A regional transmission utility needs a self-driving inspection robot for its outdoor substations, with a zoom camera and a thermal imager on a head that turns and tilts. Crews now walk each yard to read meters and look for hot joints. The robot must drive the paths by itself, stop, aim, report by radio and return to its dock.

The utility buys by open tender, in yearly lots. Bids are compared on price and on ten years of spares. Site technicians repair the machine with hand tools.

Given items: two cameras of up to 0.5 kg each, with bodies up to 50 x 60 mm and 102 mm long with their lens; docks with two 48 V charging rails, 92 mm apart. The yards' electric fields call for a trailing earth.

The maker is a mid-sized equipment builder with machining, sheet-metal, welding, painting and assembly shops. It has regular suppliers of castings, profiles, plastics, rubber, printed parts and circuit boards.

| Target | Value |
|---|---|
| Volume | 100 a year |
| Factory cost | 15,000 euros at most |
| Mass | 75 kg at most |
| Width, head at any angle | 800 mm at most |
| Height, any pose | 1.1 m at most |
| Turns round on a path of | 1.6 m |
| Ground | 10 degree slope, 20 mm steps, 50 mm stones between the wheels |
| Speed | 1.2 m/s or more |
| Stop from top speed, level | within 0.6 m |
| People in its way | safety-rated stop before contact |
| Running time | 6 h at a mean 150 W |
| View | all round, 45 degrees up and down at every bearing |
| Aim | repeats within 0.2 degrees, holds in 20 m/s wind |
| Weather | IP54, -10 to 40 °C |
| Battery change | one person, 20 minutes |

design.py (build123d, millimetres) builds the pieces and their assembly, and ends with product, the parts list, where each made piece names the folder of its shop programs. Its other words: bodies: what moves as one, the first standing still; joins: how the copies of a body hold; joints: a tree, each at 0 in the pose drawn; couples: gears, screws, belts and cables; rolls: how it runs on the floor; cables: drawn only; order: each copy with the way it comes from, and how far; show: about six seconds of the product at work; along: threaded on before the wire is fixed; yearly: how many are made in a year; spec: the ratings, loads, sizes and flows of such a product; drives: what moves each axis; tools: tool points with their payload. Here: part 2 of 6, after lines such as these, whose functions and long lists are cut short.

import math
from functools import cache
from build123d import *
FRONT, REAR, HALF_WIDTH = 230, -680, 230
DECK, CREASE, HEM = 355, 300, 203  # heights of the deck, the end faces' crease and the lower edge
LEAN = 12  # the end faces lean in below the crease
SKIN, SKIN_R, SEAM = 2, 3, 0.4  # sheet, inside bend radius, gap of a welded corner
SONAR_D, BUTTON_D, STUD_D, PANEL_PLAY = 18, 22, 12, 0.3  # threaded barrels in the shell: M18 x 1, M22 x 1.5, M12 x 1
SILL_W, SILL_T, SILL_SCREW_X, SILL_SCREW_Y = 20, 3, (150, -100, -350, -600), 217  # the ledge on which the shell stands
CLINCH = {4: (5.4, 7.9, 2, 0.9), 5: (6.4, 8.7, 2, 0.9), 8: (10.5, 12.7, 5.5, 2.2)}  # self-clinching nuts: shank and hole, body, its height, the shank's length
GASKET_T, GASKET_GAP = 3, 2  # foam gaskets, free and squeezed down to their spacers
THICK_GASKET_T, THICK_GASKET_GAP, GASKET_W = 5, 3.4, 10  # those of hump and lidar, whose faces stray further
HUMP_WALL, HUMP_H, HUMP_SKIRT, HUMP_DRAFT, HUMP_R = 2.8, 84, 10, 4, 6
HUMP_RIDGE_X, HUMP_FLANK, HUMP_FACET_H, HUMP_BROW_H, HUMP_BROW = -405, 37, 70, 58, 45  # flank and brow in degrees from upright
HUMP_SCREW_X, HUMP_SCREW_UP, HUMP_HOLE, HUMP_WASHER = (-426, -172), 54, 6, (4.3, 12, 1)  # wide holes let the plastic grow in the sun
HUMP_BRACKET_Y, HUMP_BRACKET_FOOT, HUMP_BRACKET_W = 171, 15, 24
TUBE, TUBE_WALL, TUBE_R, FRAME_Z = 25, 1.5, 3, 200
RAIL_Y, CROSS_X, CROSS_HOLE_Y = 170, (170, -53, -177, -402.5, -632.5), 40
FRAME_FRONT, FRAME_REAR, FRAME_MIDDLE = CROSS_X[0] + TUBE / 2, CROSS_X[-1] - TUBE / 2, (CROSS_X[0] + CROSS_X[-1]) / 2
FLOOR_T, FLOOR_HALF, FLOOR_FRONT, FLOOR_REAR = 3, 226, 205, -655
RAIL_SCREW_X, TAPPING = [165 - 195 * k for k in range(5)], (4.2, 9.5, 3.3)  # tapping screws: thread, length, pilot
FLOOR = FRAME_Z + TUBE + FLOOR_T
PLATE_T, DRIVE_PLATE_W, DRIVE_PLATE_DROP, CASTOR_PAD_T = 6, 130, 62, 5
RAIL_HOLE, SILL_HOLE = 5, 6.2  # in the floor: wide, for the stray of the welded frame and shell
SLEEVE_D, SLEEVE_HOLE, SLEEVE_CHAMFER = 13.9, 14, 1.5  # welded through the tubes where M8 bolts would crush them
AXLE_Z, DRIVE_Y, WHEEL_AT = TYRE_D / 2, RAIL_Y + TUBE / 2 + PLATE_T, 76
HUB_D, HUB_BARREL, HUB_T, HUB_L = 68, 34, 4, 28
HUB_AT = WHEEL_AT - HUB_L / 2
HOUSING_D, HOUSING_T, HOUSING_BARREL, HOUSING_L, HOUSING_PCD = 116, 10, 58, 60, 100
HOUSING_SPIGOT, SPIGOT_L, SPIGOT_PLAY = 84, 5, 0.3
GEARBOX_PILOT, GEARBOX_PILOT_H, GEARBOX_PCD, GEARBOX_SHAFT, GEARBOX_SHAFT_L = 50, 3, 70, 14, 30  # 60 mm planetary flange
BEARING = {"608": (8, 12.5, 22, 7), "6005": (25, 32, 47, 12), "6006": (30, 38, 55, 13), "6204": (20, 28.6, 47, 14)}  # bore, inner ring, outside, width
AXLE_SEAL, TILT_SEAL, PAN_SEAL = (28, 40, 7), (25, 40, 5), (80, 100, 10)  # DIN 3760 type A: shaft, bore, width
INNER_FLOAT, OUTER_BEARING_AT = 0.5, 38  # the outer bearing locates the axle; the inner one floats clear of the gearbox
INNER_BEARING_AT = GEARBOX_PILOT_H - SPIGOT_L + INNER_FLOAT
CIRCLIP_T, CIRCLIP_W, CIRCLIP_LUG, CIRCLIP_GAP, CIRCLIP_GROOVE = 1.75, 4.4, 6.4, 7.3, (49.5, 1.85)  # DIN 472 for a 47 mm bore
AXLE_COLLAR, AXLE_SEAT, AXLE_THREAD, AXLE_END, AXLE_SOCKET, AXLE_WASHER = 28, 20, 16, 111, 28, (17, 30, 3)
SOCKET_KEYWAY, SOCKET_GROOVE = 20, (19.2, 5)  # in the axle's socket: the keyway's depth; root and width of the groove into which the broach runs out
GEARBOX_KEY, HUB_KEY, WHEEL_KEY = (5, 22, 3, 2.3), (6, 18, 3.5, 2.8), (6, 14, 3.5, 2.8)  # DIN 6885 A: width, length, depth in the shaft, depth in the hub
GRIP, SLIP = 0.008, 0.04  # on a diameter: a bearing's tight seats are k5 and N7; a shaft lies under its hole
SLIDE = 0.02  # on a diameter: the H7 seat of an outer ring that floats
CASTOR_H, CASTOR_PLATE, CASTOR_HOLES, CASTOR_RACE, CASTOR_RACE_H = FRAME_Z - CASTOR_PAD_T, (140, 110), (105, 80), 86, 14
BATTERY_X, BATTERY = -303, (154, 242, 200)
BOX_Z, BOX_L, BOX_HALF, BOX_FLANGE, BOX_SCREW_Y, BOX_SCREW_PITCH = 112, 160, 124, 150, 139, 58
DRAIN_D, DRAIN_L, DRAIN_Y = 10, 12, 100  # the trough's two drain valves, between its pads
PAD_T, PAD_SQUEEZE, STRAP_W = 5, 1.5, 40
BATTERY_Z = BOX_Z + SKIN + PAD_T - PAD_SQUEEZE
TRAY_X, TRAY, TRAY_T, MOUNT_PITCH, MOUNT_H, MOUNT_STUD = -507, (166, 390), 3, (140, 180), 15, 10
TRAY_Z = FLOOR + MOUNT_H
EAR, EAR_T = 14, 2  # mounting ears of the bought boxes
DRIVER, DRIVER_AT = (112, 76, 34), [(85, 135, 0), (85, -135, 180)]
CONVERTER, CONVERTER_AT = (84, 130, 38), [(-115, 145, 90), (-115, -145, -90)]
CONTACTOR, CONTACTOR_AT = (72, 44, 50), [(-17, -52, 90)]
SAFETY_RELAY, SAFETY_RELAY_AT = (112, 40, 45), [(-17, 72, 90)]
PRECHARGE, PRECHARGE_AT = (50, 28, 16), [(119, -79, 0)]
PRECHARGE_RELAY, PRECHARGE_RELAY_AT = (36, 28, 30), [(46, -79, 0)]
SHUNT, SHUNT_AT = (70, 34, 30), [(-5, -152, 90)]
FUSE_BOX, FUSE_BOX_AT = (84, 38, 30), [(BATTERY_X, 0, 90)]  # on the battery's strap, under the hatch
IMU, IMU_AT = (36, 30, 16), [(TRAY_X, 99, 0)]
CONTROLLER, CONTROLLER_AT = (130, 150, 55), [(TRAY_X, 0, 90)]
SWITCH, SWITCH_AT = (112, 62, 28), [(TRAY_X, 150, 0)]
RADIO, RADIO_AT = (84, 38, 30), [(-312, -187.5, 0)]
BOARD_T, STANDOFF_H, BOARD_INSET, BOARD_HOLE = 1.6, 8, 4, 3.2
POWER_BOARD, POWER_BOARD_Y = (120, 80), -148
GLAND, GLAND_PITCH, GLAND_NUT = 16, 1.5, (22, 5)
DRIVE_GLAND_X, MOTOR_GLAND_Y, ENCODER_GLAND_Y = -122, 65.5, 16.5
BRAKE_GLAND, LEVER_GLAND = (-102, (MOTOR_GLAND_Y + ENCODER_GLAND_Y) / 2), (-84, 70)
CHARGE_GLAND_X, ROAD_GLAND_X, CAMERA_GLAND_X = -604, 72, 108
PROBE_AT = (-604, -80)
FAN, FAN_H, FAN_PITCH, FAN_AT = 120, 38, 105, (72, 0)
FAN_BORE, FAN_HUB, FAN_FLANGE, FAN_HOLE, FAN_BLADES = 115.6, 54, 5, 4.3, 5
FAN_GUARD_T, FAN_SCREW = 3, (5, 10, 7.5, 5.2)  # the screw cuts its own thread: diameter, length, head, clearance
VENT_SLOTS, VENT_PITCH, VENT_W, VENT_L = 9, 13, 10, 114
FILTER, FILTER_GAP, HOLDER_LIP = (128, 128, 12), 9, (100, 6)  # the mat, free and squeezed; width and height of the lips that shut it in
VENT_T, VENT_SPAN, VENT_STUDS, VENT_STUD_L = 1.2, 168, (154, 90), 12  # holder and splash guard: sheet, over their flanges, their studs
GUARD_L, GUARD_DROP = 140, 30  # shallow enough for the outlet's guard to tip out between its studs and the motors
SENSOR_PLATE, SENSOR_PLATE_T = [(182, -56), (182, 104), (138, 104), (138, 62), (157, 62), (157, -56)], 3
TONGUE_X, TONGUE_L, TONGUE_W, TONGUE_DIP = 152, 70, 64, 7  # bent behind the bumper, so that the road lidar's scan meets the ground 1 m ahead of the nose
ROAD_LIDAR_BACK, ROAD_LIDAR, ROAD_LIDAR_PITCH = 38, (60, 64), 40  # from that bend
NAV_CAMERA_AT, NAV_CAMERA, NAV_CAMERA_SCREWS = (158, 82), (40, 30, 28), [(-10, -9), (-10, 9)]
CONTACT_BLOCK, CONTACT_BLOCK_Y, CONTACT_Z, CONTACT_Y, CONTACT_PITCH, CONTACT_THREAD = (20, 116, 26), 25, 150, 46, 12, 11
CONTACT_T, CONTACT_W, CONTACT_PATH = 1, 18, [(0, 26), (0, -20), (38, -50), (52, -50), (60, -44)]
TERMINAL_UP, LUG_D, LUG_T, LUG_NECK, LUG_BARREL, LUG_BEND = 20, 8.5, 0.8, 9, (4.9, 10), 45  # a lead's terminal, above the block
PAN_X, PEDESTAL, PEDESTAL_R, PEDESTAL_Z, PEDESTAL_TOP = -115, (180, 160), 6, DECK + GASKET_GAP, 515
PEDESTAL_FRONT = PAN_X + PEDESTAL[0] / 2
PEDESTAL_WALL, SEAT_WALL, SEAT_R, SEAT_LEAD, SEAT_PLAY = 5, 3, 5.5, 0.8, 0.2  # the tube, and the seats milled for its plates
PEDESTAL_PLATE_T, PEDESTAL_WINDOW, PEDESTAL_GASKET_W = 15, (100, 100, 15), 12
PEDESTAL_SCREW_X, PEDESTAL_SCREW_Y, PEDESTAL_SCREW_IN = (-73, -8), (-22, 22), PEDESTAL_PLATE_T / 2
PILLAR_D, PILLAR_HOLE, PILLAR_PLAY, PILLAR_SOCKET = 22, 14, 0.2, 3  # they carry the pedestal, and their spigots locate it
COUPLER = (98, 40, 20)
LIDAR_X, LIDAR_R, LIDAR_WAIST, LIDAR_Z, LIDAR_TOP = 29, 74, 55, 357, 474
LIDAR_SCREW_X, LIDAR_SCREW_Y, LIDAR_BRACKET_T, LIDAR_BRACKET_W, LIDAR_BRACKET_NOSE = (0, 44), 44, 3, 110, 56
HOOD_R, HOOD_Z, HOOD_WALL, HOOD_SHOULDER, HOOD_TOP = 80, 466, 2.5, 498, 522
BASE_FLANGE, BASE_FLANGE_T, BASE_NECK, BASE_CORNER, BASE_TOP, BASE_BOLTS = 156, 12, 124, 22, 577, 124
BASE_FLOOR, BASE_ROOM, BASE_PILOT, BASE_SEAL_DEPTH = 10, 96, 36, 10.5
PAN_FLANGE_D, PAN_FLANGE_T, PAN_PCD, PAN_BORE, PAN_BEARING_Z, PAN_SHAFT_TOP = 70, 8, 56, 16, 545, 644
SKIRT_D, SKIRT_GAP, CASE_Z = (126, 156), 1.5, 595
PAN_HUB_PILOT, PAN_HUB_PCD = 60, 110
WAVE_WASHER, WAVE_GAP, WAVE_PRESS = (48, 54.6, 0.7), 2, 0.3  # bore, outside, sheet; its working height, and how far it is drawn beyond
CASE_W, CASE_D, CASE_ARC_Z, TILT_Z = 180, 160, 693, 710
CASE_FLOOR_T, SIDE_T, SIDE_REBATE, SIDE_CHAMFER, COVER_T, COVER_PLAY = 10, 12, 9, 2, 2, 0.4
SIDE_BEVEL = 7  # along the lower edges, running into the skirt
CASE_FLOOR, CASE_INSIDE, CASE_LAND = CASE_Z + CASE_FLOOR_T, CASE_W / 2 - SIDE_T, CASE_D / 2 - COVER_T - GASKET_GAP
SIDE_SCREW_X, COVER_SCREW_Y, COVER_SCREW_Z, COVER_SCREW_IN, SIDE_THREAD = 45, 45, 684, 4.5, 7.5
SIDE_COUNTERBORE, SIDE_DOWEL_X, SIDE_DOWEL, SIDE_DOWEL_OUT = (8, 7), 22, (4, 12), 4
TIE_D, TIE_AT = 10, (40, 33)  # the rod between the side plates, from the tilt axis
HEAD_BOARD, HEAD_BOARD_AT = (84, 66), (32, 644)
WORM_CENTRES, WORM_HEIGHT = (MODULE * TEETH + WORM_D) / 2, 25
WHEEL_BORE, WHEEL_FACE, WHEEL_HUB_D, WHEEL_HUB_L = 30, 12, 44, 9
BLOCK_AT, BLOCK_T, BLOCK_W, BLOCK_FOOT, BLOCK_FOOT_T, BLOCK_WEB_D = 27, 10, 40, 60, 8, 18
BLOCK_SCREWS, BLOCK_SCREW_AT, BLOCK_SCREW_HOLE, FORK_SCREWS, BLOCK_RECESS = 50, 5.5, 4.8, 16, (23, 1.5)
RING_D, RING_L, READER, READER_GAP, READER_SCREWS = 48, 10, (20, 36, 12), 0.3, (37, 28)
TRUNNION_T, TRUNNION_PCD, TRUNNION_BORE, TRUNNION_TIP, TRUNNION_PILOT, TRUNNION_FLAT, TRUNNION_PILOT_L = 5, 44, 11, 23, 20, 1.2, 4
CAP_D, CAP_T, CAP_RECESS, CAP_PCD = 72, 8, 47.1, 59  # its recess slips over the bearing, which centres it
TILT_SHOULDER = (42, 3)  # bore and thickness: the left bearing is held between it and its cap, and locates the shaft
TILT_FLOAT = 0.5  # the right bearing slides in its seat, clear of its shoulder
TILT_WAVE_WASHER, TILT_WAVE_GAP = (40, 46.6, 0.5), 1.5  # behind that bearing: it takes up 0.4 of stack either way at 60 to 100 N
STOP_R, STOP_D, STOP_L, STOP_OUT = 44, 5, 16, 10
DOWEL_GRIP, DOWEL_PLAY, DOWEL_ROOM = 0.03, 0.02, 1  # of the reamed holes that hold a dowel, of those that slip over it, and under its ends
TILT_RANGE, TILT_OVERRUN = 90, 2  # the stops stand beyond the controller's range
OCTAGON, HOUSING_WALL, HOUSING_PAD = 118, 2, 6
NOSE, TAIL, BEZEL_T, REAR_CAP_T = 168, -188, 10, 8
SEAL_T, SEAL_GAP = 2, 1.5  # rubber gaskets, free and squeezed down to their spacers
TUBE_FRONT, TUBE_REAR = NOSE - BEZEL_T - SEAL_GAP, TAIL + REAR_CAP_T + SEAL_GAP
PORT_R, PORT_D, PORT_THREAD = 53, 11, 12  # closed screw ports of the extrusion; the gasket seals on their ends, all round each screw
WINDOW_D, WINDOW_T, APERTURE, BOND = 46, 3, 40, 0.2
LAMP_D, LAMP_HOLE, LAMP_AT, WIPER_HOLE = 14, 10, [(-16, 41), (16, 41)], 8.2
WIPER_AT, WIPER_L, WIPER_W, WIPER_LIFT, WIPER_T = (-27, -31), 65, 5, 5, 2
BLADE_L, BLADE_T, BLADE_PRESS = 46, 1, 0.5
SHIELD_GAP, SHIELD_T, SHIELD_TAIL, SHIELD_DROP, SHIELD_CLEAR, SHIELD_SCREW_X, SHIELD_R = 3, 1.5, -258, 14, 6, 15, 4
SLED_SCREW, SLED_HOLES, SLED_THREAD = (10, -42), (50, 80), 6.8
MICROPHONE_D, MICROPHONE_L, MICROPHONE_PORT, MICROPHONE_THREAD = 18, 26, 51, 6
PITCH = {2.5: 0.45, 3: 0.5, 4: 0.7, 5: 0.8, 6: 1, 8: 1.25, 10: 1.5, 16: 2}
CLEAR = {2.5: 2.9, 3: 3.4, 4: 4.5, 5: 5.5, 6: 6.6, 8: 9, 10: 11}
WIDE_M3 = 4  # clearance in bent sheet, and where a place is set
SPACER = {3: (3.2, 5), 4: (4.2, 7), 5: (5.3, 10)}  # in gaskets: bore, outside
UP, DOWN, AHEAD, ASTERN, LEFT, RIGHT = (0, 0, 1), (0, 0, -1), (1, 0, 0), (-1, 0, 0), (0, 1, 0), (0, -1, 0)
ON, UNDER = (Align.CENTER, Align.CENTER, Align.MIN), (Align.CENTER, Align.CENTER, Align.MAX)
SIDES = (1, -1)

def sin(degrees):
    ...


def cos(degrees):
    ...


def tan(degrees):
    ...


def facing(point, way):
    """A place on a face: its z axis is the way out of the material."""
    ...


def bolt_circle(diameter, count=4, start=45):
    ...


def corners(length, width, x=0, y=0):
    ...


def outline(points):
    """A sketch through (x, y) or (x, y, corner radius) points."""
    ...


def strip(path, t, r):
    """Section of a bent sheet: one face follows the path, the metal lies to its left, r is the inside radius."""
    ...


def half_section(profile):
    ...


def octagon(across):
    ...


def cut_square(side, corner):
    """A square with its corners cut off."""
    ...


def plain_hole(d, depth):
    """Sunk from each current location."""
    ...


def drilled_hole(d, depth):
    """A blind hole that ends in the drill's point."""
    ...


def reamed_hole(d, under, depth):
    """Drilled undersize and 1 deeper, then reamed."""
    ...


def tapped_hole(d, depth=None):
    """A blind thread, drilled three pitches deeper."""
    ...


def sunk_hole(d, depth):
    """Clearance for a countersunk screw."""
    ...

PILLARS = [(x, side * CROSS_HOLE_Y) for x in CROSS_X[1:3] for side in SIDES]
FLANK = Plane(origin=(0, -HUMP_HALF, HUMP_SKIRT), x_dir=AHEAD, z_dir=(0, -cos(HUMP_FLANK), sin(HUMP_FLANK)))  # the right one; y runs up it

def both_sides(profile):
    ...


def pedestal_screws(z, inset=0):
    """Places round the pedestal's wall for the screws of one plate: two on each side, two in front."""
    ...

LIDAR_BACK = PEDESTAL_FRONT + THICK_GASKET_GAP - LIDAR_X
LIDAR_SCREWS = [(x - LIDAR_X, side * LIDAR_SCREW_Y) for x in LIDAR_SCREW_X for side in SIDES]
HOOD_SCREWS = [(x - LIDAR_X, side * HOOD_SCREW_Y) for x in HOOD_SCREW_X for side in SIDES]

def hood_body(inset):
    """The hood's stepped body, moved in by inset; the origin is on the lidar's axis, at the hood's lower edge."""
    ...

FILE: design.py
def make_lidar_hood():
    seat, top = LIDAR_TOP + LIDAR_BRACKET_T - HOOD_Z, HOOD_TOP - HOOD_Z
    with BuildPart() as hood:
        add(hood_body(0))
        add(hood_body(HOOD_WALL), mode=Mode.SUBTRACT)
        with Locations((LIDAR_BACK, 0, 0)):  # the back is open for the lidar and its bracket
            Box(8, 2 * LIDAR_R, LIDAR_TOP - HOOD_Z + 1, align=ON, mode=Mode.SUBTRACT)
            Box(8, LIDAR_BRACKET_W + 2, PEDESTAL_TOP - HOOD_Z, align=ON, mode=Mode.SUBTRACT)
        with Locations(*[(x, y, seat) for x, y in HOOD_SCREWS]):
            Cylinder(6.5, top - seat - 1, align=ON)  # screw wells
        with Locations(*[(x, y, top) for x, y in HOOD_SCREWS]):
            plain_hole(8.5, top - seat - 3)
            plain_hole(CLEAR[4], top - seat)
    return hood.part


# ======== Head: base, skirt and case

def base_flange():
    return outline([(x, y, 8) for x, y in cut_square(BASE_FLANGE, 0)[::2]])


def base_neck():
    return outline([(x, y, 8) for x, y in cut_square(BASE_NECK, BASE_CORNER)])


def make_pan_base():
    """The origin is on the pedestal's top."""
    height = BASE_TOP - PEDESTAL_TOP
    with BuildPart() as base:
        extrude(base_flange(), amount=BASE_FLANGE_T)
        extrude(base_neck(), amount=height)
        with Locations((0, 0, height)):
            plain_hole(PAN_SEAL[1], BASE_SEAL_DEPTH)
            plain_hole(BASE_ROOM, height - BASE_FLOOR)
            plain_hole(BASE_PILOT, height)
            Cone(PAN_SEAL[1] / 2, PAN_SEAL[1] / 2 + 0.4, 0.4, align=UNDER, mode=Mode.SUBTRACT)
        with Locations(*bolt_circle(PAN_PCD)):
            Hole(5 / 2)  # M5
        with Locations(*corners(BASE_BOLTS, BASE_BOLTS)):
            Hole(CLEAR[6] / 2)
    return base.part


PAN_SEAT, PAN_SEAT_W = BEARING["6006"][2] + SLIDE, BEARING["6006"][3]
WAVE_SEAT = CASE_FLOOR_T - PAN_SEAT_W - WAVE_GAP
HUB_FOOT, HUB_SKIRT = PAN_BEARING_Z - CASE_Z, BASE_TOP + SKIRT_GAP - CASE_Z
PAN_HUB_PROFILE = [
    (PAN_SEAT / 2, HUB_FOOT, 0.5), (PAN_SEAL[0] / 2, HUB_FOOT, 1.5), (PAN_SEAL[0] / 2, HUB_SKIRT), (SKIRT_D[0] / 2, HUB_SKIRT), (SKIRT_D[1] / 2, -2), (SKIRT_D[1] / 2, 0),
    ((PAN_HUB_PILOT - SLIP) / 2, 0), ((PAN_HUB_PILOT - SLIP) / 2, CASE_FLOOR_T, 0.5), (PAN_SEAT / 2, CASE_FLOOR_T, 0.5), (PAN_SEAT / 2, WAVE_SEAT),
    (WAVE_WASHER[0] / 2, WAVE_SEAT), (WAVE_WASHER[0] / 2, HUB_FOOT + PAN_SEAT_W), (PAN_SEAT / 2, HUB_FOOT + PAN_SEAT_W),
]


def make_pan_hub():
    """Bearing housing and rain skirt under the case; the origin is on the case's underside."""
    with BuildPart() as hub:
        revolve(half_section(PAN_HUB_PROFILE), Axis.Z)
        with Locations(*bolt_circle(PAN_HUB_PCD)):
            tapped_hole(5)
    return hub.part


def case_outline(inset):
    """Side view of the case about the tilt axis: upright faces and a round top."""
    half, foot, arc = CASE_D / 2 - inset, CASE_Z - TILT_Z, CASE_ARC_Z - TILT_Z
    with BuildSketch() as view:
        with BuildLine():
            Polyline((-half, arc), (-half, foot), (half, foot), (half, arc))
            ThreePointArc((half, arc), (0, arc + half), (-half, arc))
        make_face()
    return view.sketch


SEAT_47, SLIDE_47 = BEARING["6005"][2] - 2 * GRIP, BEARING["6005"][2] + SLIDE
TILT_SEATS = {1: (SEAT_47, SIDE_T - TILT_SHOULDER[1]), -1: (SLIDE_47, SIDE_T - TILT_SHOULDER[1] + TILT_WAVE_GAP + TILT_FLOAT)}  # bore and depth: N7 on the left, H7 on the right
STOP_ANGLE = TILT_RANGE + TILT_OVERRUN + math.degrees(2 * math.asin(STOP_D / 2 / STOP_R))
BLOCK_HOLES = [(-WORM_CENTRES + i * BLOCK_SCREWS / 2, j * (BLOCK_AT + BLOCK_SCREW_AT)) for j in SIDES for i in SIDES]  # about the worm wheel's axis
READER_HOLES = [(READER_SCREWS[0], side * READER_SCREWS[1] / 2) for side in SIDES]
HEAD_BOARD_HOLES = corners(HEAD_BOARD[0] - 2 * BOARD_INSET, HEAD_BOARD[1] - 2 * BOARD_INSET)
SIDE_SCREWS = [(side * SIDE_SCREW_X, CASE_Z + CASE_FLOOR_T / 2 - TILT_Z) for side in SIDES]
SIDE_DOWELS = [(side * SIDE_DOWEL_X, CASE_Z + CASE_FLOOR_T / 2 - TILT_Z) for side in SIDES]
SIDE_COVER_THREADS = [facing((way * CASE_LAND, COVER_SCREW_Z - TILT_Z, COVER_SCREW_IN), (way, 0, 0)) for way in SIDES]
INNER_THREADS = {  # left: the tilt worm's blocks; right: the head board and the tilt encoder's reader
    1: (4, [p[::-1] for p in BLOCK_HOLES]),
    -1: (3, [(HEAD_BOARD_AT[0] + x, HEAD_BOARD_AT[1] - TILT_Z + y) for x, y in HEAD_BOARD_HOLES] + [p[::-1] for p in READER_HOLES]),
}


def stop_pins(side):
    return [(side * STOP_R * cos(STOP_ANGLE), way * STOP_R * sin(STOP_ANGLE)) for way in SIDES]


def tie_hole(side):
    return -side * TIE_AT[0], TIE_AT[1]


def case_bevels():
    """What the two bevels take off the case; the origin is on the tilt axis."""
    foot = CASE_Z - TILT_Z
    with BuildPart() as wedges:
        section = outline([(CASE_W / 2 - SIDE_BEVEL - 1, foot - 1), (CASE_W / 2 + 1, foot - 1), (CASE_W / 2 + 1, foot + SIDE_BEVEL + 1)])
        extrude(Plane.YZ * section, amount=CASE_D, both=True)
        mirror(about=Plane.XZ)
    return wedges.part


def make_case_side(side):
    """The left (1) or right (-1) side plate: the origin is on the tilt axis, on the inner face; y is up and z outward."""
    bevels = Plane((0, CASE_INSIDE, 0), ASTERN, LEFT).to_local_coords(case_bevels())
    seat, depth = TILT_SEATS[side]
    with BuildPart() as plate:
        extrude(Plane.XY.offset(SIDE_REBATE) * case_outline(0), amount=SIDE_T - SIDE_REBATE)
        chamfer(plate.edges().group_by(Axis.Z)[-1], SIDE_CHAMFER)
        extrude(case_outline(COVER_T + GASKET_GAP), amount=SIDE_REBATE)
        add(bevels, mode=Mode.SUBTRACT)
        with Locations((0, 0, SIDE_T)):
            plain_hole(TILT_SHOULDER[0], SIDE_T)
            plain_hole(seat, depth)
            Cone(seat / 2, seat / 2 + 0.4, 0.4, align=UNDER, mode=Mode.SUBTRACT)
            with Locations(*bolt_circle(CAP_PCD)):
                plain_hole(4, SIDE_T)  # M4
            with Locations(*stop_pins(side)):
                drilled_hole(STOP_D, STOP_L - STOP_OUT)  # for a spring pin
            with Locations(*SIDE_SCREWS):
                plain_hole(*SIDE_COUNTERBORE)
                plain_hole(CLEAR[4], SIDE_T)
            with Locations(tie_hole(side)):
                sunk_hole(4, SIDE_T)
        with Locations(*[facing((x, y, 0), DOWN) for x, y in SIDE_DOWELS]):
            drilled_hole(SIDE_DOWEL[0] + DOWEL_PLAY, SIDE_DOWEL_OUT + DOWEL_ROOM)
        with Locations(*SIDE_COVER_THREADS):
            tapped_hole(3)
        d, points = INNER_THREADS[side]
        with Locations(*[facing((x, y, 0), DOWN) for x, y in points]):
            tapped_hole(d, SIDE_THREAD)
    return plate.part


TIE_THREADS = [facing((0, 0, side * CASE_INSIDE), (0, 0, side)) for side in SIDES]
TIE_PROFILE = both_sides([(0, CASE_INSIDE), (TIE_D / 2, CASE_INSIDE, 0.5)])


def make_case_tie():
    """Holds the side plates parallel above the tilt shaft."""
    with BuildPart() as tie:
        revolve(half_section(TIE_PROFILE), Axis.Z)
        with Locations(*TIE_THREADS):
            tapped_hole(4)
    return tie.part


COVER_SCREWS = [
    facing((way * CASE_D / 2, side * y, z), (way, 0, 0))
    for way in SIDES for side in SIDES for y, z in ((COVER_SCREW_Y, CASE_Z + CASE_FLOOR_T / 2), (CASE_INSIDE + COVER_SCREW_IN, COVER_SCREW_Z))
]


def make_case_cover():
    """Rolled over the top; it lies on its gasket in the side plates' rebates. The origin is on the tilt axis."""
    bevels = case_bevels()
    with BuildPart() as cover:
        extrude(Plane.XZ * (case_outline(0) - case_outline(COVER_T)), amount=CASE_INSIDE + SIDE_REBATE - COVER_PLAY, both=True)
        add(bevels, mode=Mode.SUBTRACT)
        with Locations(*[Pos(0, 0, -TILT_Z) * place for place in COVER_SCREWS]):
            plain_hole(WIDE_M3, COVER_T)
    return cover.part


def make_cover_gasket():
    """A frame of foam, glued into the cover; it lies on both rebates and on both edges of the floor."""
    bevels = case_bevels()
    with BuildPart() as gasket:
        extrude(Plane.XZ * (case_outline(COVER_T) - case_outline(COVER_T + GASKET_T)), amount=CASE_INSIDE + SIDE_REBATE - COVER_PLAY, both=True)
        add(bevels, mode=Mode.SUBTRACT)
        with Locations((0, 0, CASE_FLOOR - TILT_Z)):
            Box(CASE_D, 2 * CASE_INSIDE, 2 * CASE_D, align=ON, mode=Mode.SUBTRACT)
        with Locations(*[Pos(0, 0, -TILT_Z) * place for place in COVER_SCREWS]):
            plain_hole(SPACER[3][1], COVER_T + GASKET_T)
    return gasket.part


# ======== Camera housings; +x of the tube is the side toward the case

PORTS = bolt_circle(2 * PORT_R)
SHIELD_SCREW_Z = (NOSE - BEZEL_T / 2, TAIL + REAR_CAP_T / 2)


def camera_tube_section():
    bore = outline(octagon(OCTAGON - 2 * HOUSING_WALL))
    with BuildSketch() as section:
        add(housing_outline())
        add(bore, mode=Mode.SUBTRACT)
        with Locations((OCTAGON / 2 - 1, 0)):
            Rectangle(HOUSING_PAD - 1, OCTAGON * tan(22.5), align=(Align.MAX, Align.CENTER))  # pad for the trunnion
        with PolarLocations(PORT_R, 4, 45):
            Circle(PORT_D / 2)
            Rectangle(PORT_D / 2, PORT_D, align=(Align.MIN, Align.CENTER))
            Circle((4 - PITCH[4]) / 2, mode=Mode.SUBTRACT)
    return section.sketch


def make_camera_tube():
    section = camera_tube_section()
    with BuildPart() as tube:
        extrude(Plane.XY.offset(TUBE_REAR) * section, amount=TUBE_FRONT - TUBE_REAR)
        with Locations(*[facing((x, y, z), way) for x, y in PORTS for z, way in ((TUBE_FRONT, UP), (TUBE_REAR, DOWN))]):
            plain_hole(4, PORT_THREAD)  # M4
        for places, d in (([(0, 0)], TRUNNION_PILOT), (bolt_circle(TRUNNION_PCD), 4), ([(0, -STOP_R)], STOP_D - DOWEL_GRIP)):  # pilot, M4, dowel
            with Locations(*[facing((OCTAGON / 2, y, z), AHEAD) for y, z in places]):
                plain_hole(d, HOUSING_PAD)
    return tube.part


def housing_outline():
    return outline([(x, y, 2) for x, y in octagon(OCTAGON)])


def shield_threads(thickness):
    return [facing((side * SHIELD_SCREW_X, OCTAGON / 2, thickness / 2), LEFT) for side in SIDES]


def end_plate(thickness):
    """What bezels and rear caps share: the octagon, four sunk screws and two threads for the sunshield."""
    with BuildPart() as plate:
        extrude(housing_outline(), amount=thickness)
        chamfer(plate.edges().group_by(Axis.Z)[-1], 1)
        with Locations(*[(x, y, thickness) for x, y in PORTS]):
            sunk_hole(4, thickness)
        with Locations(*shield_threads(thickness)):
            tapped_hole(3)
    return plate.part


def make_rear_cap():
    return end_plate(REAR_CAP_T)


SLED_SCREWS = [(side * SLED_SCREW[0], SLED_SCREW[1]) for side in SIDES]


def bezel_plate():
    """A bezel with its window seat and the threads for the camera's sled."""
    plate = end_plate(BEZEL_T)
    with BuildPart() as bezel:
        add(plate)
        with Locations((0, 0, BEZEL_T)):
            plain_hole(WINDOW_D + BOND, WINDOW_T)
            plain_hole(APERTURE, BEZEL_T)
        with Locations(*[facing((x, y, 0), DOWN) for x, y in SLED_SCREWS]):
            tapped_hole(3, SLED_THREAD)
    return bezel.part


def make_zoom_bezel():
    plate = bezel_plate()
    with BuildPart() as bezel:
        add(plate)
        with Locations(*[(x, y, BEZEL_T) for x, y in LAMP_AT]):
            plain_hole(LAMP_D + BOND, WINDOW_T)
            plain_hole(LAMP_HOLE, BEZEL_T)
        with Locations(WIPER_AT):
            Hole(WIPER_HOLE / 2)  # the wiper's M8 bush
    return bezel.part


def make_thermal_bezel():
    plate = bezel_plate()
    with BuildPart() as bezel:
        add(plate)
        with Locations(facing((0, -OCTAGON / 2, BEZEL_T / 2), RIGHT)):
            tapped_hole(5, MICROPHONE_THREAD)  # the microphone's hollow stud
        with Locations(facing((0, -MICROPHONE_PORT, 0), DOWN)):
            drilled_hole(3, BEZEL_T / 2)  # its lead
    return bezel.part


def make_camera_gasket():
    with BuildPart() as gasket:
        with BuildSketch():
            add(housing_outline())
            add(outline(octagon(OCTAGON - 2 * HOUSING_PAD)), mode=Mode.SUBTRACT)
            with Locations(*PORTS):
                Circle(PORT_D / 2)
                Circle(SPACER[4][1] / 2, mode=Mode.SUBTRACT)
        extrude(amount=SEAL_T / 2, both=True)
    return gasket.part


def make_sunshield(side):
    """For the left (1) or right (-1) camera: it reaches down on the outer side, and clears the trunnion on the inner."""
    flat = OCTAGON / 2 + SHIELD_GAP + SHIELD_T
    corner = flat * tan(22.5)
    path = [(flat, -SHIELD_DROP), (flat, corner), (corner, flat), (-corner, flat), (SHIELD_CLEAR - flat, corner + SHIELD_CLEAR)]
    section = strip(path, SHIELD_T, 2)
    tips = [(flat - SHIELD_T / 2, -SHIELD_DROP), (path[-1][0] + SHIELD_T / 2 * cos(45), path[-1][1] - SHIELD_T / 2 * sin(45))]
    with BuildPart() as shield:
        extrude(Plane.XY.offset(SHIELD_TAIL) * section, amount=NOSE - SHIELD_TAIL)
        fillet([shield.edges().sort_by_distance((*end, z))[0] for end in tips for z in (SHIELD_TAIL, NOSE)], SHIELD_R)
        with Locations(*[facing((way * SHIELD_SCREW_X, flat, z), LEFT) for way in SIDES for z in SHIELD_SCREW_Z]):
            plain_hole(WIDE_M3, SHIELD_T)
        if side < 0:
            mirror(about=Plane.YZ, mode=Mode.REPLACE)
    return shield.part


def make_wiper_arm():
    with BuildPart() as arm:
        with BuildSketch():
            Circle(5.5)
            with Locations((WIPER_L / 2, 0)):
                SlotOverall(WIPER_L, WIPER_W)
        extrude(amount=WIPER_T)
        with BuildSketch():
            Circle(2.55)
            Rectangle(4.1, 6, mode=Mode.INTERSECT)  # two flats
        extrude(amount=WIPER_T, mode=Mode.SUBTRACT)
    return arm.part


def make_wiper_blade():
    """A strip of rubber, glued to the arm's side. It is drawn free: the window bends its lip over."""
    with BuildPart() as blade:
        with Locations((WIPER_L - WIPER_W / 2, WIPER_W / 2, WIPER_T)):
            Box(BLADE_L, BLADE_T, WIPER_T + WIPER_LIFT + BLADE_PRESS, align=(Align.MAX, Align.MIN, Align.MAX))
    return blade.part


# ======== Frame and what it carries

def frame_section():
    with BuildSketch() as section:
        RectangleRounded(TUBE, TUBE, TUBE_R)
        RectangleRounded(TUBE - 2 * TUBE_WALL, TUBE - 2 * TUBE_WALL, TUBE_R - TUBE_WALL, mode=Mode.SUBTRACT)
    return section.sketch


def make_frame_rail():
    with BuildPart() as rail:
        extrude(Plane.YZ * frame_section(), amount=(FRAME_FRONT - FRAME_REAR) / 2, both=True)
        with Locations(*[(x - FRAME_MIDDLE, 0, TUBE / 2) for x in RAIL_SCREW_X]):
            plain_hole(TAPPING[2], TUBE_WALL)
    return rail.part


def make_cross_tube():
    with BuildPart() as tube:
        extrude(Plane.XZ * frame_section(), amount=RAIL_Y - TUBE / 2, both=True)
        with GridLocations(0, 2 * CROSS_HOLE_Y, 1, 2):
            Hole(SLEEVE_HOLE / 2)
    return tube.part


# The chamfers take the welds, which are dressed flush
SLEEVE_PROFILE = [(CLEAR[8] / 2, 0), (SLEEVE_D / 2, 0, SLEEVE_CHAMFER), (SLEEVE_D / 2, TUBE, SLEEVE_CHAMFER), (CLEAR[8] / 2, TUBE)]


def make_frame_sleeve():
    with BuildPart() as sleeve:
        revolve(half_section(SLEEVE_PROFILE), Axis.Z)
    return sleeve.part


def make_drive_plate():
    """Welded to a rail's outer face, with a mandrel through both plates; the origin is on the axle, on the outer face, and y is up."""
    half, top = DRIVE_PLATE_W / 2, FRAME_Z + TUBE - AXLE_Z
    with BuildPart() as plate:
        extrude(outline([(half, top), (-half, top), (-half, -DRIVE_PLATE_DROP, 40), (half, -DRIVE_PLATE_DROP, 40)]), amount=-PLATE_T)
        Hole(HOUSING_SPIGOT / 2)
        with Locations(*bolt_circle(HOUSING_PCD)):
            Hole(6 / 2)  # M6
    return plate.part


def make_castor_pad():
    with BuildPart() as pad:
        with BuildSketch():
            RectangleRounded(*CASTOR_PLATE, 10)
            with Locations(*corners(*CASTOR_HOLES)):
                Circle(CLEAR[10] / 2, mode=Mode.SUBTRACT)
        extrude(amount=CASTOR_PAD_T)
    return pad.part


def standing(places, z):
    return [Pos(x, y, z) * Rot(0, 0, turn) for x, y, turn in places]


def ears(size, places):
    """Where the screws of a bought box stand."""
    return [place * Pos(side * (size[0] + EAR) / 2, 0, EAR_T) for place in places for side in SIDES]


def plan_of(places):
    return [(place.position.X, place.position.Y) for place in places]


STRAP_H = BATTERY_Z + BATTERY[2] + PAD_T - PAD_SQUEEZE - FLOOR - SKIN
STRAP_TOP = FLOOR + STRAP_H + 2 * SKIN
DRIVERS, CONVERTERS, CONTACTORS, RADIOS = (standing(at, FLOOR) for at in (DRIVER_AT, CONVERTER_AT, CONTACTOR_AT, RADIO_AT))
SAFETY_RELAYS, PRECHARGES, PRECHARGE_RELAYS, SHUNTS = (standing(at, FLOOR) for at in (SAFETY_RELAY_AT, PRECHARGE_AT, PRECHARGE_RELAY_AT, SHUNT_AT))
CONTROLLERS, SWITCHES, IMUS = (standing(at, TRAY_Z + TRAY_T) for at in (CONTROLLER_AT, SWITCH_AT, IMU_AT))
FUSE_BOXES = standing(FUSE_BOX_AT, STRAP_TOP)
FLOOR_EARS = ears(DRIVER, DRIVERS) + ears(CONVERTER, CONVERTERS) + ears(CONTACTOR, CONTACTORS) + ears(RADIO, RADIOS)
FLOOR_EARS += ears(SAFETY_RELAY, SAFETY_RELAYS) + ears(PRECHARGE, PRECHARGES) + ears(PRECHARGE_RELAY, PRECHARGE_RELAYS) + ears(SHUNT, SHUNTS)
STRAP_EARS = ears(FUSE_BOX, FUSE_BOXES)
TRAY_EARS = ears(CONTROLLER, CONTROLLERS) + ears(SWITCH, SWITCHES) + ears(IMU, IMUS)
MOUNTS = corners(*MOUNT_PITCH, TRAY_X)
POWER_BOARD_HOLES = corners(POWER_BOARD[0] - 2 * BOARD_INSET, POWER_BOARD[1] - 2 * BOARD_INSET)
POWER_STANDOFFS = [(TRAY_X + x, POWER_BOARD_Y + y) for x, y in POWER_BOARD_HOLES]
BOX_SCREWS, STRAP_SCREWS = corners(2 * BOX_SCREW_PITCH, 2 * BOX_SCREW_Y, BATTERY_X), [(BATTERY_X, side * BOX_SCREW_Y) for side in SIDES]
SILL_SCREWS = [(x, side * SILL_SCREW_Y) for side in SIDES for x in SILL_SCREW_X]
RAIL_SCREWS = [(x, side * RAIL_Y) for side in SIDES for x in RAIL_SCREW_X]
GLANDS = [(x, side * y) for x, y in ((DRIVE_GLAND_X, MOTOR_GLAND_Y), (DRIVE_GLAND_X, ENCODER_GLAND_Y), BRAKE_GLAND, LEVER_GLAND, (CHARGE_GLAND_X, CONTACT_Y)) for side in SIDES]
GLANDS += [(x, NAV_CAMERA_AT[1]) for x in (ROAD_GLAND_X, CAMERA_GLAND_X)]
FAN_SCREWS = corners(FAN_PITCH, FAN_PITCH, *FAN_AT)
VENTS = standing([(TRAY_X, 0, 90), (*FAN_AT, 0)], FLOOR - FLOOR_T)  # the inlet's guard is closed toward the castors, and the outlet's toward the nose
VENT_HOLES = [vent * Pos(x, y) for vent in VENTS for x, y in corners(*VENT_STUDS)]
DRAINS = [(0, side * DRAIN_Y) for side in SIDES]
NOSE_BOLTS, TAIL_BOLTS = ([(x, side * CROSS_HOLE_Y) for side in SIDES] for x in (CROSS_X[0], CROSS_X[-1]))


def floor_outline():
    return outline([(x, y, 5) for x, y in ((FLOOR_FRONT, FLOOR_HALF), (FLOOR_REAR, FLOOR_HALF), (FLOOR_REAR, -FLOOR_HALF), (FLOOR_FRONT, -FLOOR_HALF))])


def fan_screw_hole(depth):
    d, _, head, clear = FAN_SCREW
    plain_hole(clear, depth)
    Cone(d / 2, head / 2, (head - d) / 2, align=UNDER, mode=Mode.SUBTRACT)


def make_floor():
    """Closes the frame from above, and spreads the heat of the drivers and converters."""
    with BuildPart() as floor:
        with BuildSketch():
            add(floor_outline())
            with Locations((BATTERY_X, 0)):
                RectangleRounded(BOX_L + 1, 2 * (BOX_HALF + SKIN_R) + 1, 1, mode=Mode.SUBTRACT)
            with Locations((TRAY_X, 0)), GridLocations(VENT_PITCH, 0, VENT_SLOTS, 1):
                SlotOverall(VENT_L, VENT_W, rotation=90, mode=Mode.SUBTRACT)  # air inlet
            with Locations(FAN_AT):
                Circle(FAN_BORE / 2, mode=Mode.SUBTRACT)  # air outlet
            holes = [
                (NOSE_BOLTS, CLINCH[8][0]), (TAIL_BOLTS, CLEAR[8]), (PILLARS, PILLAR_HOLE), (SILL_SCREWS, SILL_HOLE), (RAIL_SCREWS, RAIL_HOLE), (MOUNTS, CLEAR[4]), (GLANDS, GLAND + PANEL_PLAY),
                (BOX_SCREWS + STRAP_SCREWS, CLINCH[5][0]), ([PROBE_AT], STUD_D + PANEL_PLAY), (plan_of(FLOOR_EARS), CLINCH[4][0]), (plan_of(VENT_HOLES), 4),  # M4 studs
            ]
            for places, d in holes:
                with Locations(*places):
                    Circle(d / 2, mode=Mode.SUBTRACT)
        extrude(amount=FLOOR_T)
        with Locations(*[facing((x, y, 0), DOWN) for x, y in FAN_SCREWS]):
            fan_screw_hole(FLOOR_T)
    return floor.part


def make_battery_box():
    """A trough that hangs through the floor on its two flanges, bedded in sealant; it is the bay's lowest place, and drains it. The origin is under its middle."""
    lip = FLOOR - BOX_Z
    with BuildPart() as box:
        hanger = [(-BOX_FLANGE, lip), (-BOX_HALF, lip), (-BOX_HALF, 0), (BOX_HALF, 0), (BOX_HALF, lip), (BOX_FLANGE, lip)]
        extrude(Plane.YZ * strip(hanger, SKIN, SKIN_R), amount=BOX_L / 2, both=True)
        with Locations(*[(x - BATTERY_X, y, lip + SKIN) for x, y in BOX_SCREWS + STRAP_SCREWS]):
            plain_hole(CLEAR[5], SKIN)
        with Locations(*DRAINS):
            Hole(DRAIN_D / 2)
    return box.part


def make_battery_box_end():
    """Fills one end of the trough, and is welded all round."""
    half, lip = BOX_HALF - SKIN, FLOOR - BOX_Z
    with BuildPart() as end:
        extrude(Plane.YZ * outline([(half, lip), (-half, lip), (-half, SKIN, SKIN_R), (half, SKIN, SKIN_R)]), amount=SKIN / 2, both=True)
    return end.part


STRAP_NUTS = [(x - BATTERY_X, y) for x, y in plan_of(STRAP_EARS)]


def make_battery_strap():
    half = BATTERY[1] / 2 + SKIN_R
    with BuildPart() as strap:
        hat = [(-BOX_FLANGE, 0), (-half, 0), (-half, STRAP_H), (half, STRAP_H), (half, 0), (BOX_FLANGE, 0)]
        extrude(Plane.YZ * strip(hat, SKIN, SKIN_R), amount=STRAP_W / 2, both=True)
        with GridLocations(0, 2 * BOX_SCREW_Y, 1, 2):
            Hole(CLEAR[5] / 2)
        with Locations(*STRAP_NUTS):
            Hole(CLINCH[4][0] / 2)
    return strap.part


def make_battery_pad():
    with BuildPart() as pad:
        with BuildSketch():
            RectangleRounded(STRAP_W, BATTERY[1] - 16, 5)
            with Locations(*STRAP_NUTS):
                Circle(CLINCH[4][1] / 2 + 1, mode=Mode.SUBTRACT)
        extrude(amount=PAD_T)
    return pad.part

def make_air_filter():
    """Drawn free; its holder squeezes it against the floor. It comes off with the holder's four nuts, to be washed; at the outlet, after the two nose bolts and the sensor plate."""
    with BuildPart() as mat:
        with BuildSketch():
            RectangleRounded(*FILTER[:2], 5)
        extrude(amount=FILTER[2])
    return mat.part


def vent_channel(width, top, bottom, length):
    """A channel along y that hangs on a vent's four studs: width and heights of its inside, from the floor's underside."""
    half = [(VENT_SPAN / 2, top), (width / 2, top), (width / 2, bottom)]
    with BuildPart() as channel:
        extrude(Plane.XZ * strip(half + [(-x, z) for x, z in half[::-1]], VENT_T, VENT_T), amount=length / 2, both=True)
        fillet([e for e in channel.edges().filter_by(Axis.Z) if abs(e.center().X) > VENT_STUDS[0] / 2], 3)
        with Locations(*corners(*VENT_STUDS)):
            Hole(CLEAR[4] / 2)
    return channel.part


def make_filter_holder():
    """Its grille carries the mat, and keeps fingers from the fan while the mat is out."""
    channel = vent_channel(FILTER[0], 0, -FILTER_GAP, FILTER[1] - 4 * VENT_T)
    half = [(FILTER[1] / 2, HOLDER_LIP[1] - FILTER_GAP), (FILTER[1] / 2, -FILTER_GAP)]
    with BuildPart() as holder:
        add(channel)
        extrude(Plane.YZ * strip(half + [(-y, z) for y, z in half[::-1]], VENT_T, VENT_T), amount=HOLDER_LIP[0] / 2, both=True)
        with BuildSketch(Plane.XY.offset(-FILTER_GAP)):
            with GridLocations(0, VENT_PITCH, 1, VENT_SLOTS):
                SlotOverall(VENT_L, VENT_W)
        extrude(amount=-VENT_T, mode=Mode.SUBTRACT)
    return holder.part


def make_splash_guard():
    """Shields the mat from below and from two sides; air passes, and water runs off, at its open ends."""
    return vent_channel(FILTER[0] + 4 * VENT_T, -VENT_T, VENT_T - GUARD_DROP, GUARD_L)


def make_tray():
    with BuildPart() as tray:
        with BuildSketch():
            RectangleRounded(*TRAY, 6)
            for places, d in ((MOUNTS, CLEAR[4]), (plan_of(TRAY_EARS), CLINCH[4][0]), (POWER_STANDOFFS, 3)):  # studs, nuts, M3
                with Locations(*[(x - TRAY_X, y) for x, y in places]):
                    Circle(d / 2, mode=Mode.SUBTRACT)
        extrude(amount=TRAY_T)
    return tray.part


SILL_Z, SILL_WALL = FLOOR + GASKET_GAP, HALF_WIDTH - SKIN
SILL_IN = round((CREASE - SILL_Z) * tan(LEAN) + SKIN / cos(LEAN), 1) + SILL_W  # from the shell's ends to the sills' inner edges


def make_side_sill():
    """Welded inside the shell's wall; it carries the nuts of the shell's screws. The origin is on the screws' line."""
    with BuildPart() as sill:
        with BuildSketch():
            with Locations((REAR + SILL_IN, SILL_WALL - SILL_SCREW_Y)):
                Rectangle(FRONT - REAR - 2 * SILL_IN, SILL_W, align=(Align.MIN, Align.MAX))
            with Locations(*[(x, 0) for x in SILL_SCREW_X]):
                Circle(CLINCH[5][0] / 2, mode=Mode.SUBTRACT)
        extrude(amount=SILL_T / 2, both=True)
    return sill.part


def make_end_sill():
    with BuildPart() as sill:
        Box(SILL_W, 2 * SILL_WALL, SILL_T)
    return sill.part


def make_floor_gasket():
    with BuildPart() as gasket:
        with BuildSketch():
            add(floor_outline())
            with Locations(((FRONT + REAR) / 2, 0)):
                RectangleRounded(FRONT - REAR - 2 * SILL_IN, 2 * (SILL_WALL - SILL_W), 3, mode=Mode.SUBTRACT)
            with Locations(*SILL_SCREWS):
                Circle(SPACER[5][1] / 2, mode=Mode.SUBTRACT)
        extrude(amount=GASKET_T)
    return gasket.part


def make_hump_bracket():
    """Welded on the deck; its leg lies under the hump's flank. Heights are from the hump's rim."""
    under = FLANK.offset(-HUMP_WALL)
    tip = under.origin + under.y_dir * (HUMP_SCREW_UP + 10)
    knee = under.origin.Z + (-HUMP_BRACKET_Y - under.origin.Y) / tan(HUMP_FLANK)
    path = [(tip.Y, tip.Z), (-HUMP_BRACKET_Y, knee), (-HUMP_BRACKET_Y, SKIN - THICK_GASKET_GAP), (-HUMP_BRACKET_Y - HUMP_BRACKET_FOOT, SKIN - THICK_GASKET_GAP)]
    with BuildPart() as bracket:
        extrude(Plane.YZ * strip(path, SKIN, SKIN_R), amount=HUMP_BRACKET_W / 2, both=True)
        with Locations(under.location * Pos(0, HUMP_SCREW_UP)):
            Hole(CLINCH[4][0] / 2, 2 * SKIN)
    return bracket.part


ROAD_LIDAR_SCREWS = corners(ROAD_LIDAR_PITCH, ROAD_LIDAR_PITCH)
TONGUE = Pos(TONGUE_X, 0, 0) * Rot(0, TONGUE_DIP, 0)  # on its underside, at the bend
ROAD_LIDAR_SEAT = TONGUE * Pos(-ROAD_LIDAR_BACK, 0, 0)


def make_sensor_plate():
    """Lies flat under the bumper; its tongue rises astern, so that the road lidar under it looks down."""
    tip = (TONGUE * Pos(-TONGUE_L, 0, 0)).position
    with BuildPart() as plate:
        extrude(outline([(x, y, 5) for x, y in SENSOR_PLATE]), amount=SENSOR_PLATE_T)
        extrude(Plane.XZ * strip([(tip.X, tip.Z), (TONGUE_X, 0), (CROSS_X[0], 0)], SENSOR_PLATE_T, SENSOR_PLATE_T), amount=TONGUE_W / 2, both=True)
        fillet([plate.edges().sort_by_distance(tip + Vector(0, side * TONGUE_W / 2, SENSOR_PLATE_T / 2))[0] for side in SIDES], 5)
        holes = [(Pos(), NOSE_BOLTS, 8), (ROAD_LIDAR_SEAT, ROAD_LIDAR_SCREWS, 4), (Pos(*NAV_CAMERA_AT), NAV_CAMERA_SCREWS, 3)]
        for seat, points, d in holes:
            with Locations(*[seat * Pos(x, y) for x, y in points]):
                Hole(CLEAR[d] / 2)
    return plate.part


CONTACT_SCREWS = [(side * CONTACT_Y, way * CONTACT_PITCH / 2) for side in SIDES for way in SIDES]


def make_contact_block():
    """Insulates the charging contacts; the origin is the middle of its back."""
    with BuildPart() as block:
        Box(*CONTACT_BLOCK, align=(Align.MIN, Align.CENTER, Align.CENTER))
        fillet(block.edges().filter_by(Axis.X), 2)
        with Locations(*[facing((CONTACT_BLOCK[0], y, z), AHEAD) for y, z in CONTACT_SCREWS], *[facing((0, side * CONTACT_BLOCK_Y, 0), ASTERN) for side in SIDES]):
            tapped_hole(4, CONTACT_THREAD)
    return block.part


def make_contact():
    """A leaf that rides up on one of the dock's rails; its lead is bolted to the tab that stands above the block."""
    with BuildPart() as leaf:
        extrude(Plane.XZ * strip(CONTACT_PATH, CONTACT_T, 2), amount=CONTACT_W / 2, both=True)
        with Locations(*[facing((CONTACT_T, 0, z), AHEAD) for z in (-CONTACT_PITCH / 2, CONTACT_PITCH / 2, TERMINAL_UP)]):
            plain_hole(CLEAR[4], CONTACT_T)
    return leaf.part


def bare_board(size, holes):
    with BuildPart() as board:
        with BuildSketch():
            Rectangle(*size)
            with Locations(*holes):
                Circle(BOARD_HOLE / 2, mode=Mode.SUBTRACT)
        extrude(amount=BOARD_T)
    return board.part


def make_power_board():
    return bare_board(POWER_BOARD, POWER_BOARD_HOLES)


def make_head_board():
    return bare_board(HEAD_BOARD, HEAD_BOARD_HOLES)


PLATE_INSET = SEAT_WALL + SEAT_PLAY / 2
PEDESTAL_PLATE = PEDESTAL[0] - 2 * PLATE_INSET, PEDESTAL[1] - 2 * PLATE_INSET, SEAT_R
PILLAR_SOCKETS = [(x - PAN_X, y) for x, y in PILLARS]
COUPLER_THREADS = [facing((0, side * (COUPLER[0] + EAR) / 2, -PEDESTAL_PLATE_T / 2), DOWN) for side in SIDES]


def make_pedestal_plate():
    """Closes the pedestal at the top and at the foot; the origin is at its middle."""
    with BuildPart() as plate:
        with BuildSketch():
            RectangleRounded(*PEDESTAL_PLATE)
            RectangleRounded(*PEDESTAL_WINDOW, mode=Mode.SUBTRACT)
        extrude(amount=PEDESTAL_PLATE_T / 2, both=True)
        with Locations(*[facing((x, y, -PEDESTAL_PLATE_T / 2), DOWN) for x, y in PILLAR_SOCKETS]):
            plain_hole(PILLAR_HOLE, PILLAR_SOCKET)
            plain_hole(8, PEDESTAL_PLATE_T)  # M8
        with Locations(*corners(BASE_BOLTS, BASE_BOLTS)):
            Hole(6 / 2)  # M6
        with Locations(*pedestal_screws(0, PLATE_INSET)):
            tapped_hole(5)
        with Locations(*COUPLER_THREADS):
            tapped_hole(4)
    return plate.part


def make_lidar_bracket():
    """The lidar hangs under it; the origin is on the lidar's top."""
    back, rise = PEDESTAL_FRONT - LIDAR_X, PEDESTAL_TOP - LIDAR_TOP
    with BuildPart() as bracket:
        extrude(Plane.XZ * strip([(back, rise - 1), (back, 0), (LIDAR_BRACKET_NOSE - LIDAR_X, 0)], LIDAR_BRACKET_T, LIDAR_BRACKET_T), amount=LIDAR_BRACKET_W / 2, both=True)
        for places, d in ((LIDAR_SCREWS, 5), (HOOD_SCREWS, 4)):
            with Locations(*places):
                Hole(CLEAR[d] / 2)
        with Locations(*[facing((back, y, rise - PEDESTAL_SCREW_IN), ASTERN) for y in PEDESTAL_SCREW_Y]):
            plain_hole(CLEAR[5], LIDAR_BRACKET_T)
    return bracket.part


# ======== Drive units

def keyseat(key):
    """A round-ended seat along y, sunk from each current location."""
    width, length, depth, _ = key
    with BuildSketch() as seat:
        SlotOverall(length, width, rotation=90)
    add(Solid.extrude(seat.sketch.face(), (0, 0, -depth)), mode=Mode.SUBTRACT)


def on_shaft(diameter, z):
    """A place on a shaft's +x side, with y along the shaft."""
    return Plane((diameter / 2, 0, z), LEFT, AHEAD).location


def keyway(key, bore, z0, z1):
    """The broached way on a bore's +x side."""
    with Locations((0, 0, z0)):
        Box(bore / 2 + key[3], key[0], z1 - z0, align=(Align.MIN, Align.CENTER, Align.MIN), mode=Mode.SUBTRACT)


INNER_SEAT, _, _, INNER_W = BEARING["6005"]
OUTER_SEAT, _, _, OUTER_W = BEARING["6204"]
CIRCLIP_AT = OUTER_BEARING_AT - CIRCLIP_GROOVE[1]
HOUSING_PROFILE = [
    (GEARBOX_PILOT / 2, -SPIGOT_L, 0.5), ((HOUSING_SPIGOT - SPIGOT_PLAY) / 2, -SPIGOT_L, 1), ((HOUSING_SPIGOT - SPIGOT_PLAY) / 2, 0), (HOUSING_D / 2, 0, 0.5), (HOUSING_D / 2, HOUSING_T, 1),
    (HOUSING_BARREL / 2, HOUSING_T), (HOUSING_BARREL / 2, HOUSING_L, 3), (AXLE_SEAL[1] / 2, HOUSING_L, 0.5), (AXLE_SEAL[1] / 2, OUTER_BEARING_AT + OUTER_W),
    (SEAT_47 / 2, OUTER_BEARING_AT + OUTER_W), (SEAT_47 / 2, OUTER_BEARING_AT), (SLIDE_47 / 2, CIRCLIP_AT), (SLIDE_47 / 2, INNER_BEARING_AT, 0.5), (GEARBOX_PILOT / 2, INNER_BEARING_AT),
]


def make_axle_housing():
    """The outer bearing slides down the bore and is pressed only into its own seat, where a circlip holds it."""
    groove, width = CIRCLIP_GROOVE
    with BuildPart() as housing:
        revolve(half_section(HOUSING_PROFILE), Axis.Z)
        with Locations((0, 0, CIRCLIP_AT)):
            Cylinder(groove / 2, width, align=ON, mode=Mode.SUBTRACT)
        for circle, d in ((GEARBOX_PCD, 5), (HOUSING_PCD, 6)):
            with Locations(*bolt_circle(circle)):
                Hole(CLEAR[d] / 2)
    return housing.part


AXLE_START, AXLE_NECK = INNER_BEARING_AT + 0.5, HUB_AT + HUB_L - 3
HUB_KEY_AT, GEARBOX_KEY_AT, SLEEVE_AT = HUB_AT + 12, GEARBOX_SHAFT_L - SPIGOT_L - 2 - GEARBOX_KEY[1] / 2, OUTER_BEARING_AT + OUTER_W
AXLE_RELIEF = (13, 3)  # root and width
AXLE_PROFILE = [
    (0, AXLE_START), ((INNER_SEAT + GRIP) / 2, AXLE_START, 0.8), ((INNER_SEAT + GRIP) / 2, INNER_BEARING_AT + INNER_W), (AXLE_COLLAR / 2, INNER_BEARING_AT + INNER_W),
    (AXLE_COLLAR / 2, OUTER_BEARING_AT), ((OUTER_SEAT + GRIP) / 2, OUTER_BEARING_AT), ((OUTER_SEAT + GRIP) / 2, SLEEVE_AT), ((AXLE_SEAT - SLIP / 2) / 2, SLEEVE_AT + 1),
    ((AXLE_SEAT - SLIP / 2) / 2, AXLE_NECK, 0.5), (AXLE_THREAD / 2, AXLE_NECK), (AXLE_THREAD / 2, AXLE_END, 1.4), (0, AXLE_END),
]


def make_axle():
    with BuildPart() as axle:
        revolve(half_section(AXLE_PROFILE), Axis.Z)
        with Locations((0, 0, AXLE_NECK)):  # thread relief
            Cylinder(AXLE_THREAD / 2, AXLE_RELIEF[1], align=ON, mode=Mode.SUBTRACT)
            Cylinder(AXLE_RELIEF[0] / 2, AXLE_RELIEF[1], align=ON)
        with Locations(facing((0, 0, AXLE_START), DOWN)):
            reamed_hole(GEARBOX_SHAFT, 0.5, AXLE_SOCKET)
        with Locations((0, 0, AXLE_START + SOCKET_KEYWAY)):  # run-out and chip room for the broach
            Cylinder(SOCKET_GROOVE[0] / 2, SOCKET_GROOVE[1], align=ON, mode=Mode.SUBTRACT)
        keyway(GEARBOX_KEY, GEARBOX_SHAFT, AXLE_START, AXLE_START + SOCKET_KEYWAY)
        with Locations(on_shaft(AXLE_SEAT, HUB_KEY_AT)):
            keyseat(HUB_KEY)
    return axle.part


SEAL_SLEEVE_L = HUB_AT - SLEEVE_AT
SEAL_SLEEVE_PROFILE = [(AXLE_SEAT / 2, 0), (AXLE_SEAL[0] / 2, 0, 1), (AXLE_SEAL[0] / 2, SEAL_SLEEVE_L, 0.3), (AXLE_SEAT / 2, SEAL_SLEEVE_L, 0.3)]


def make_seal_sleeve():
    """The seal runs on it, and it carries the nut's pull from the hub to the bearing."""
    with BuildPart() as sleeve:
        revolve(half_section(SEAL_SLEEVE_PROFILE), Axis.Z)
    return sleeve.part


# ======== Pan and tilt drives

PAN_SHAFT_Z, PAN_WHEEL_Z = PEDESTAL_TOP + BASE_FLOOR, CASE_FLOOR + WORM_HEIGHT
PAN_NUT_Z = PAN_WHEEL_Z + WHEEL_FACE / 2
PAN_KEY_AT, PAN_RELIEF = PAN_WHEEL_Z - 6.5 - PAN_SHAFT_Z, (27.6, 3)
PAN_SHAFT_PROFILE = [
    (PAN_BORE / 2, -6, 1), ((BASE_PILOT - SLIP) / 2, -6, 1), ((BASE_PILOT - SLIP) / 2, 0), (PAN_FLANGE_D / 2, 0, 0.5), (PAN_FLANGE_D / 2, PAN_FLANGE_T, 0.5),
    (BEARING["6006"][1] / 2, PAN_FLANGE_T), (BEARING["6006"][1] / 2, PAN_BEARING_Z - PAN_SHAFT_Z), ((WHEEL_BORE + GRIP) / 2, PAN_BEARING_Z - PAN_SHAFT_Z),
    ((WHEEL_BORE + GRIP) / 2, CASE_FLOOR - 1 - PAN_SHAFT_Z), ((WHEEL_BORE - SLIP / 2) / 2, CASE_FLOOR - PAN_SHAFT_Z),
    ((WHEEL_BORE - SLIP / 2) / 2, PAN_SHAFT_TOP - PAN_SHAFT_Z, 0.8), (PAN_BORE / 2, PAN_SHAFT_TOP - PAN_SHAFT_Z, 0.4),
]
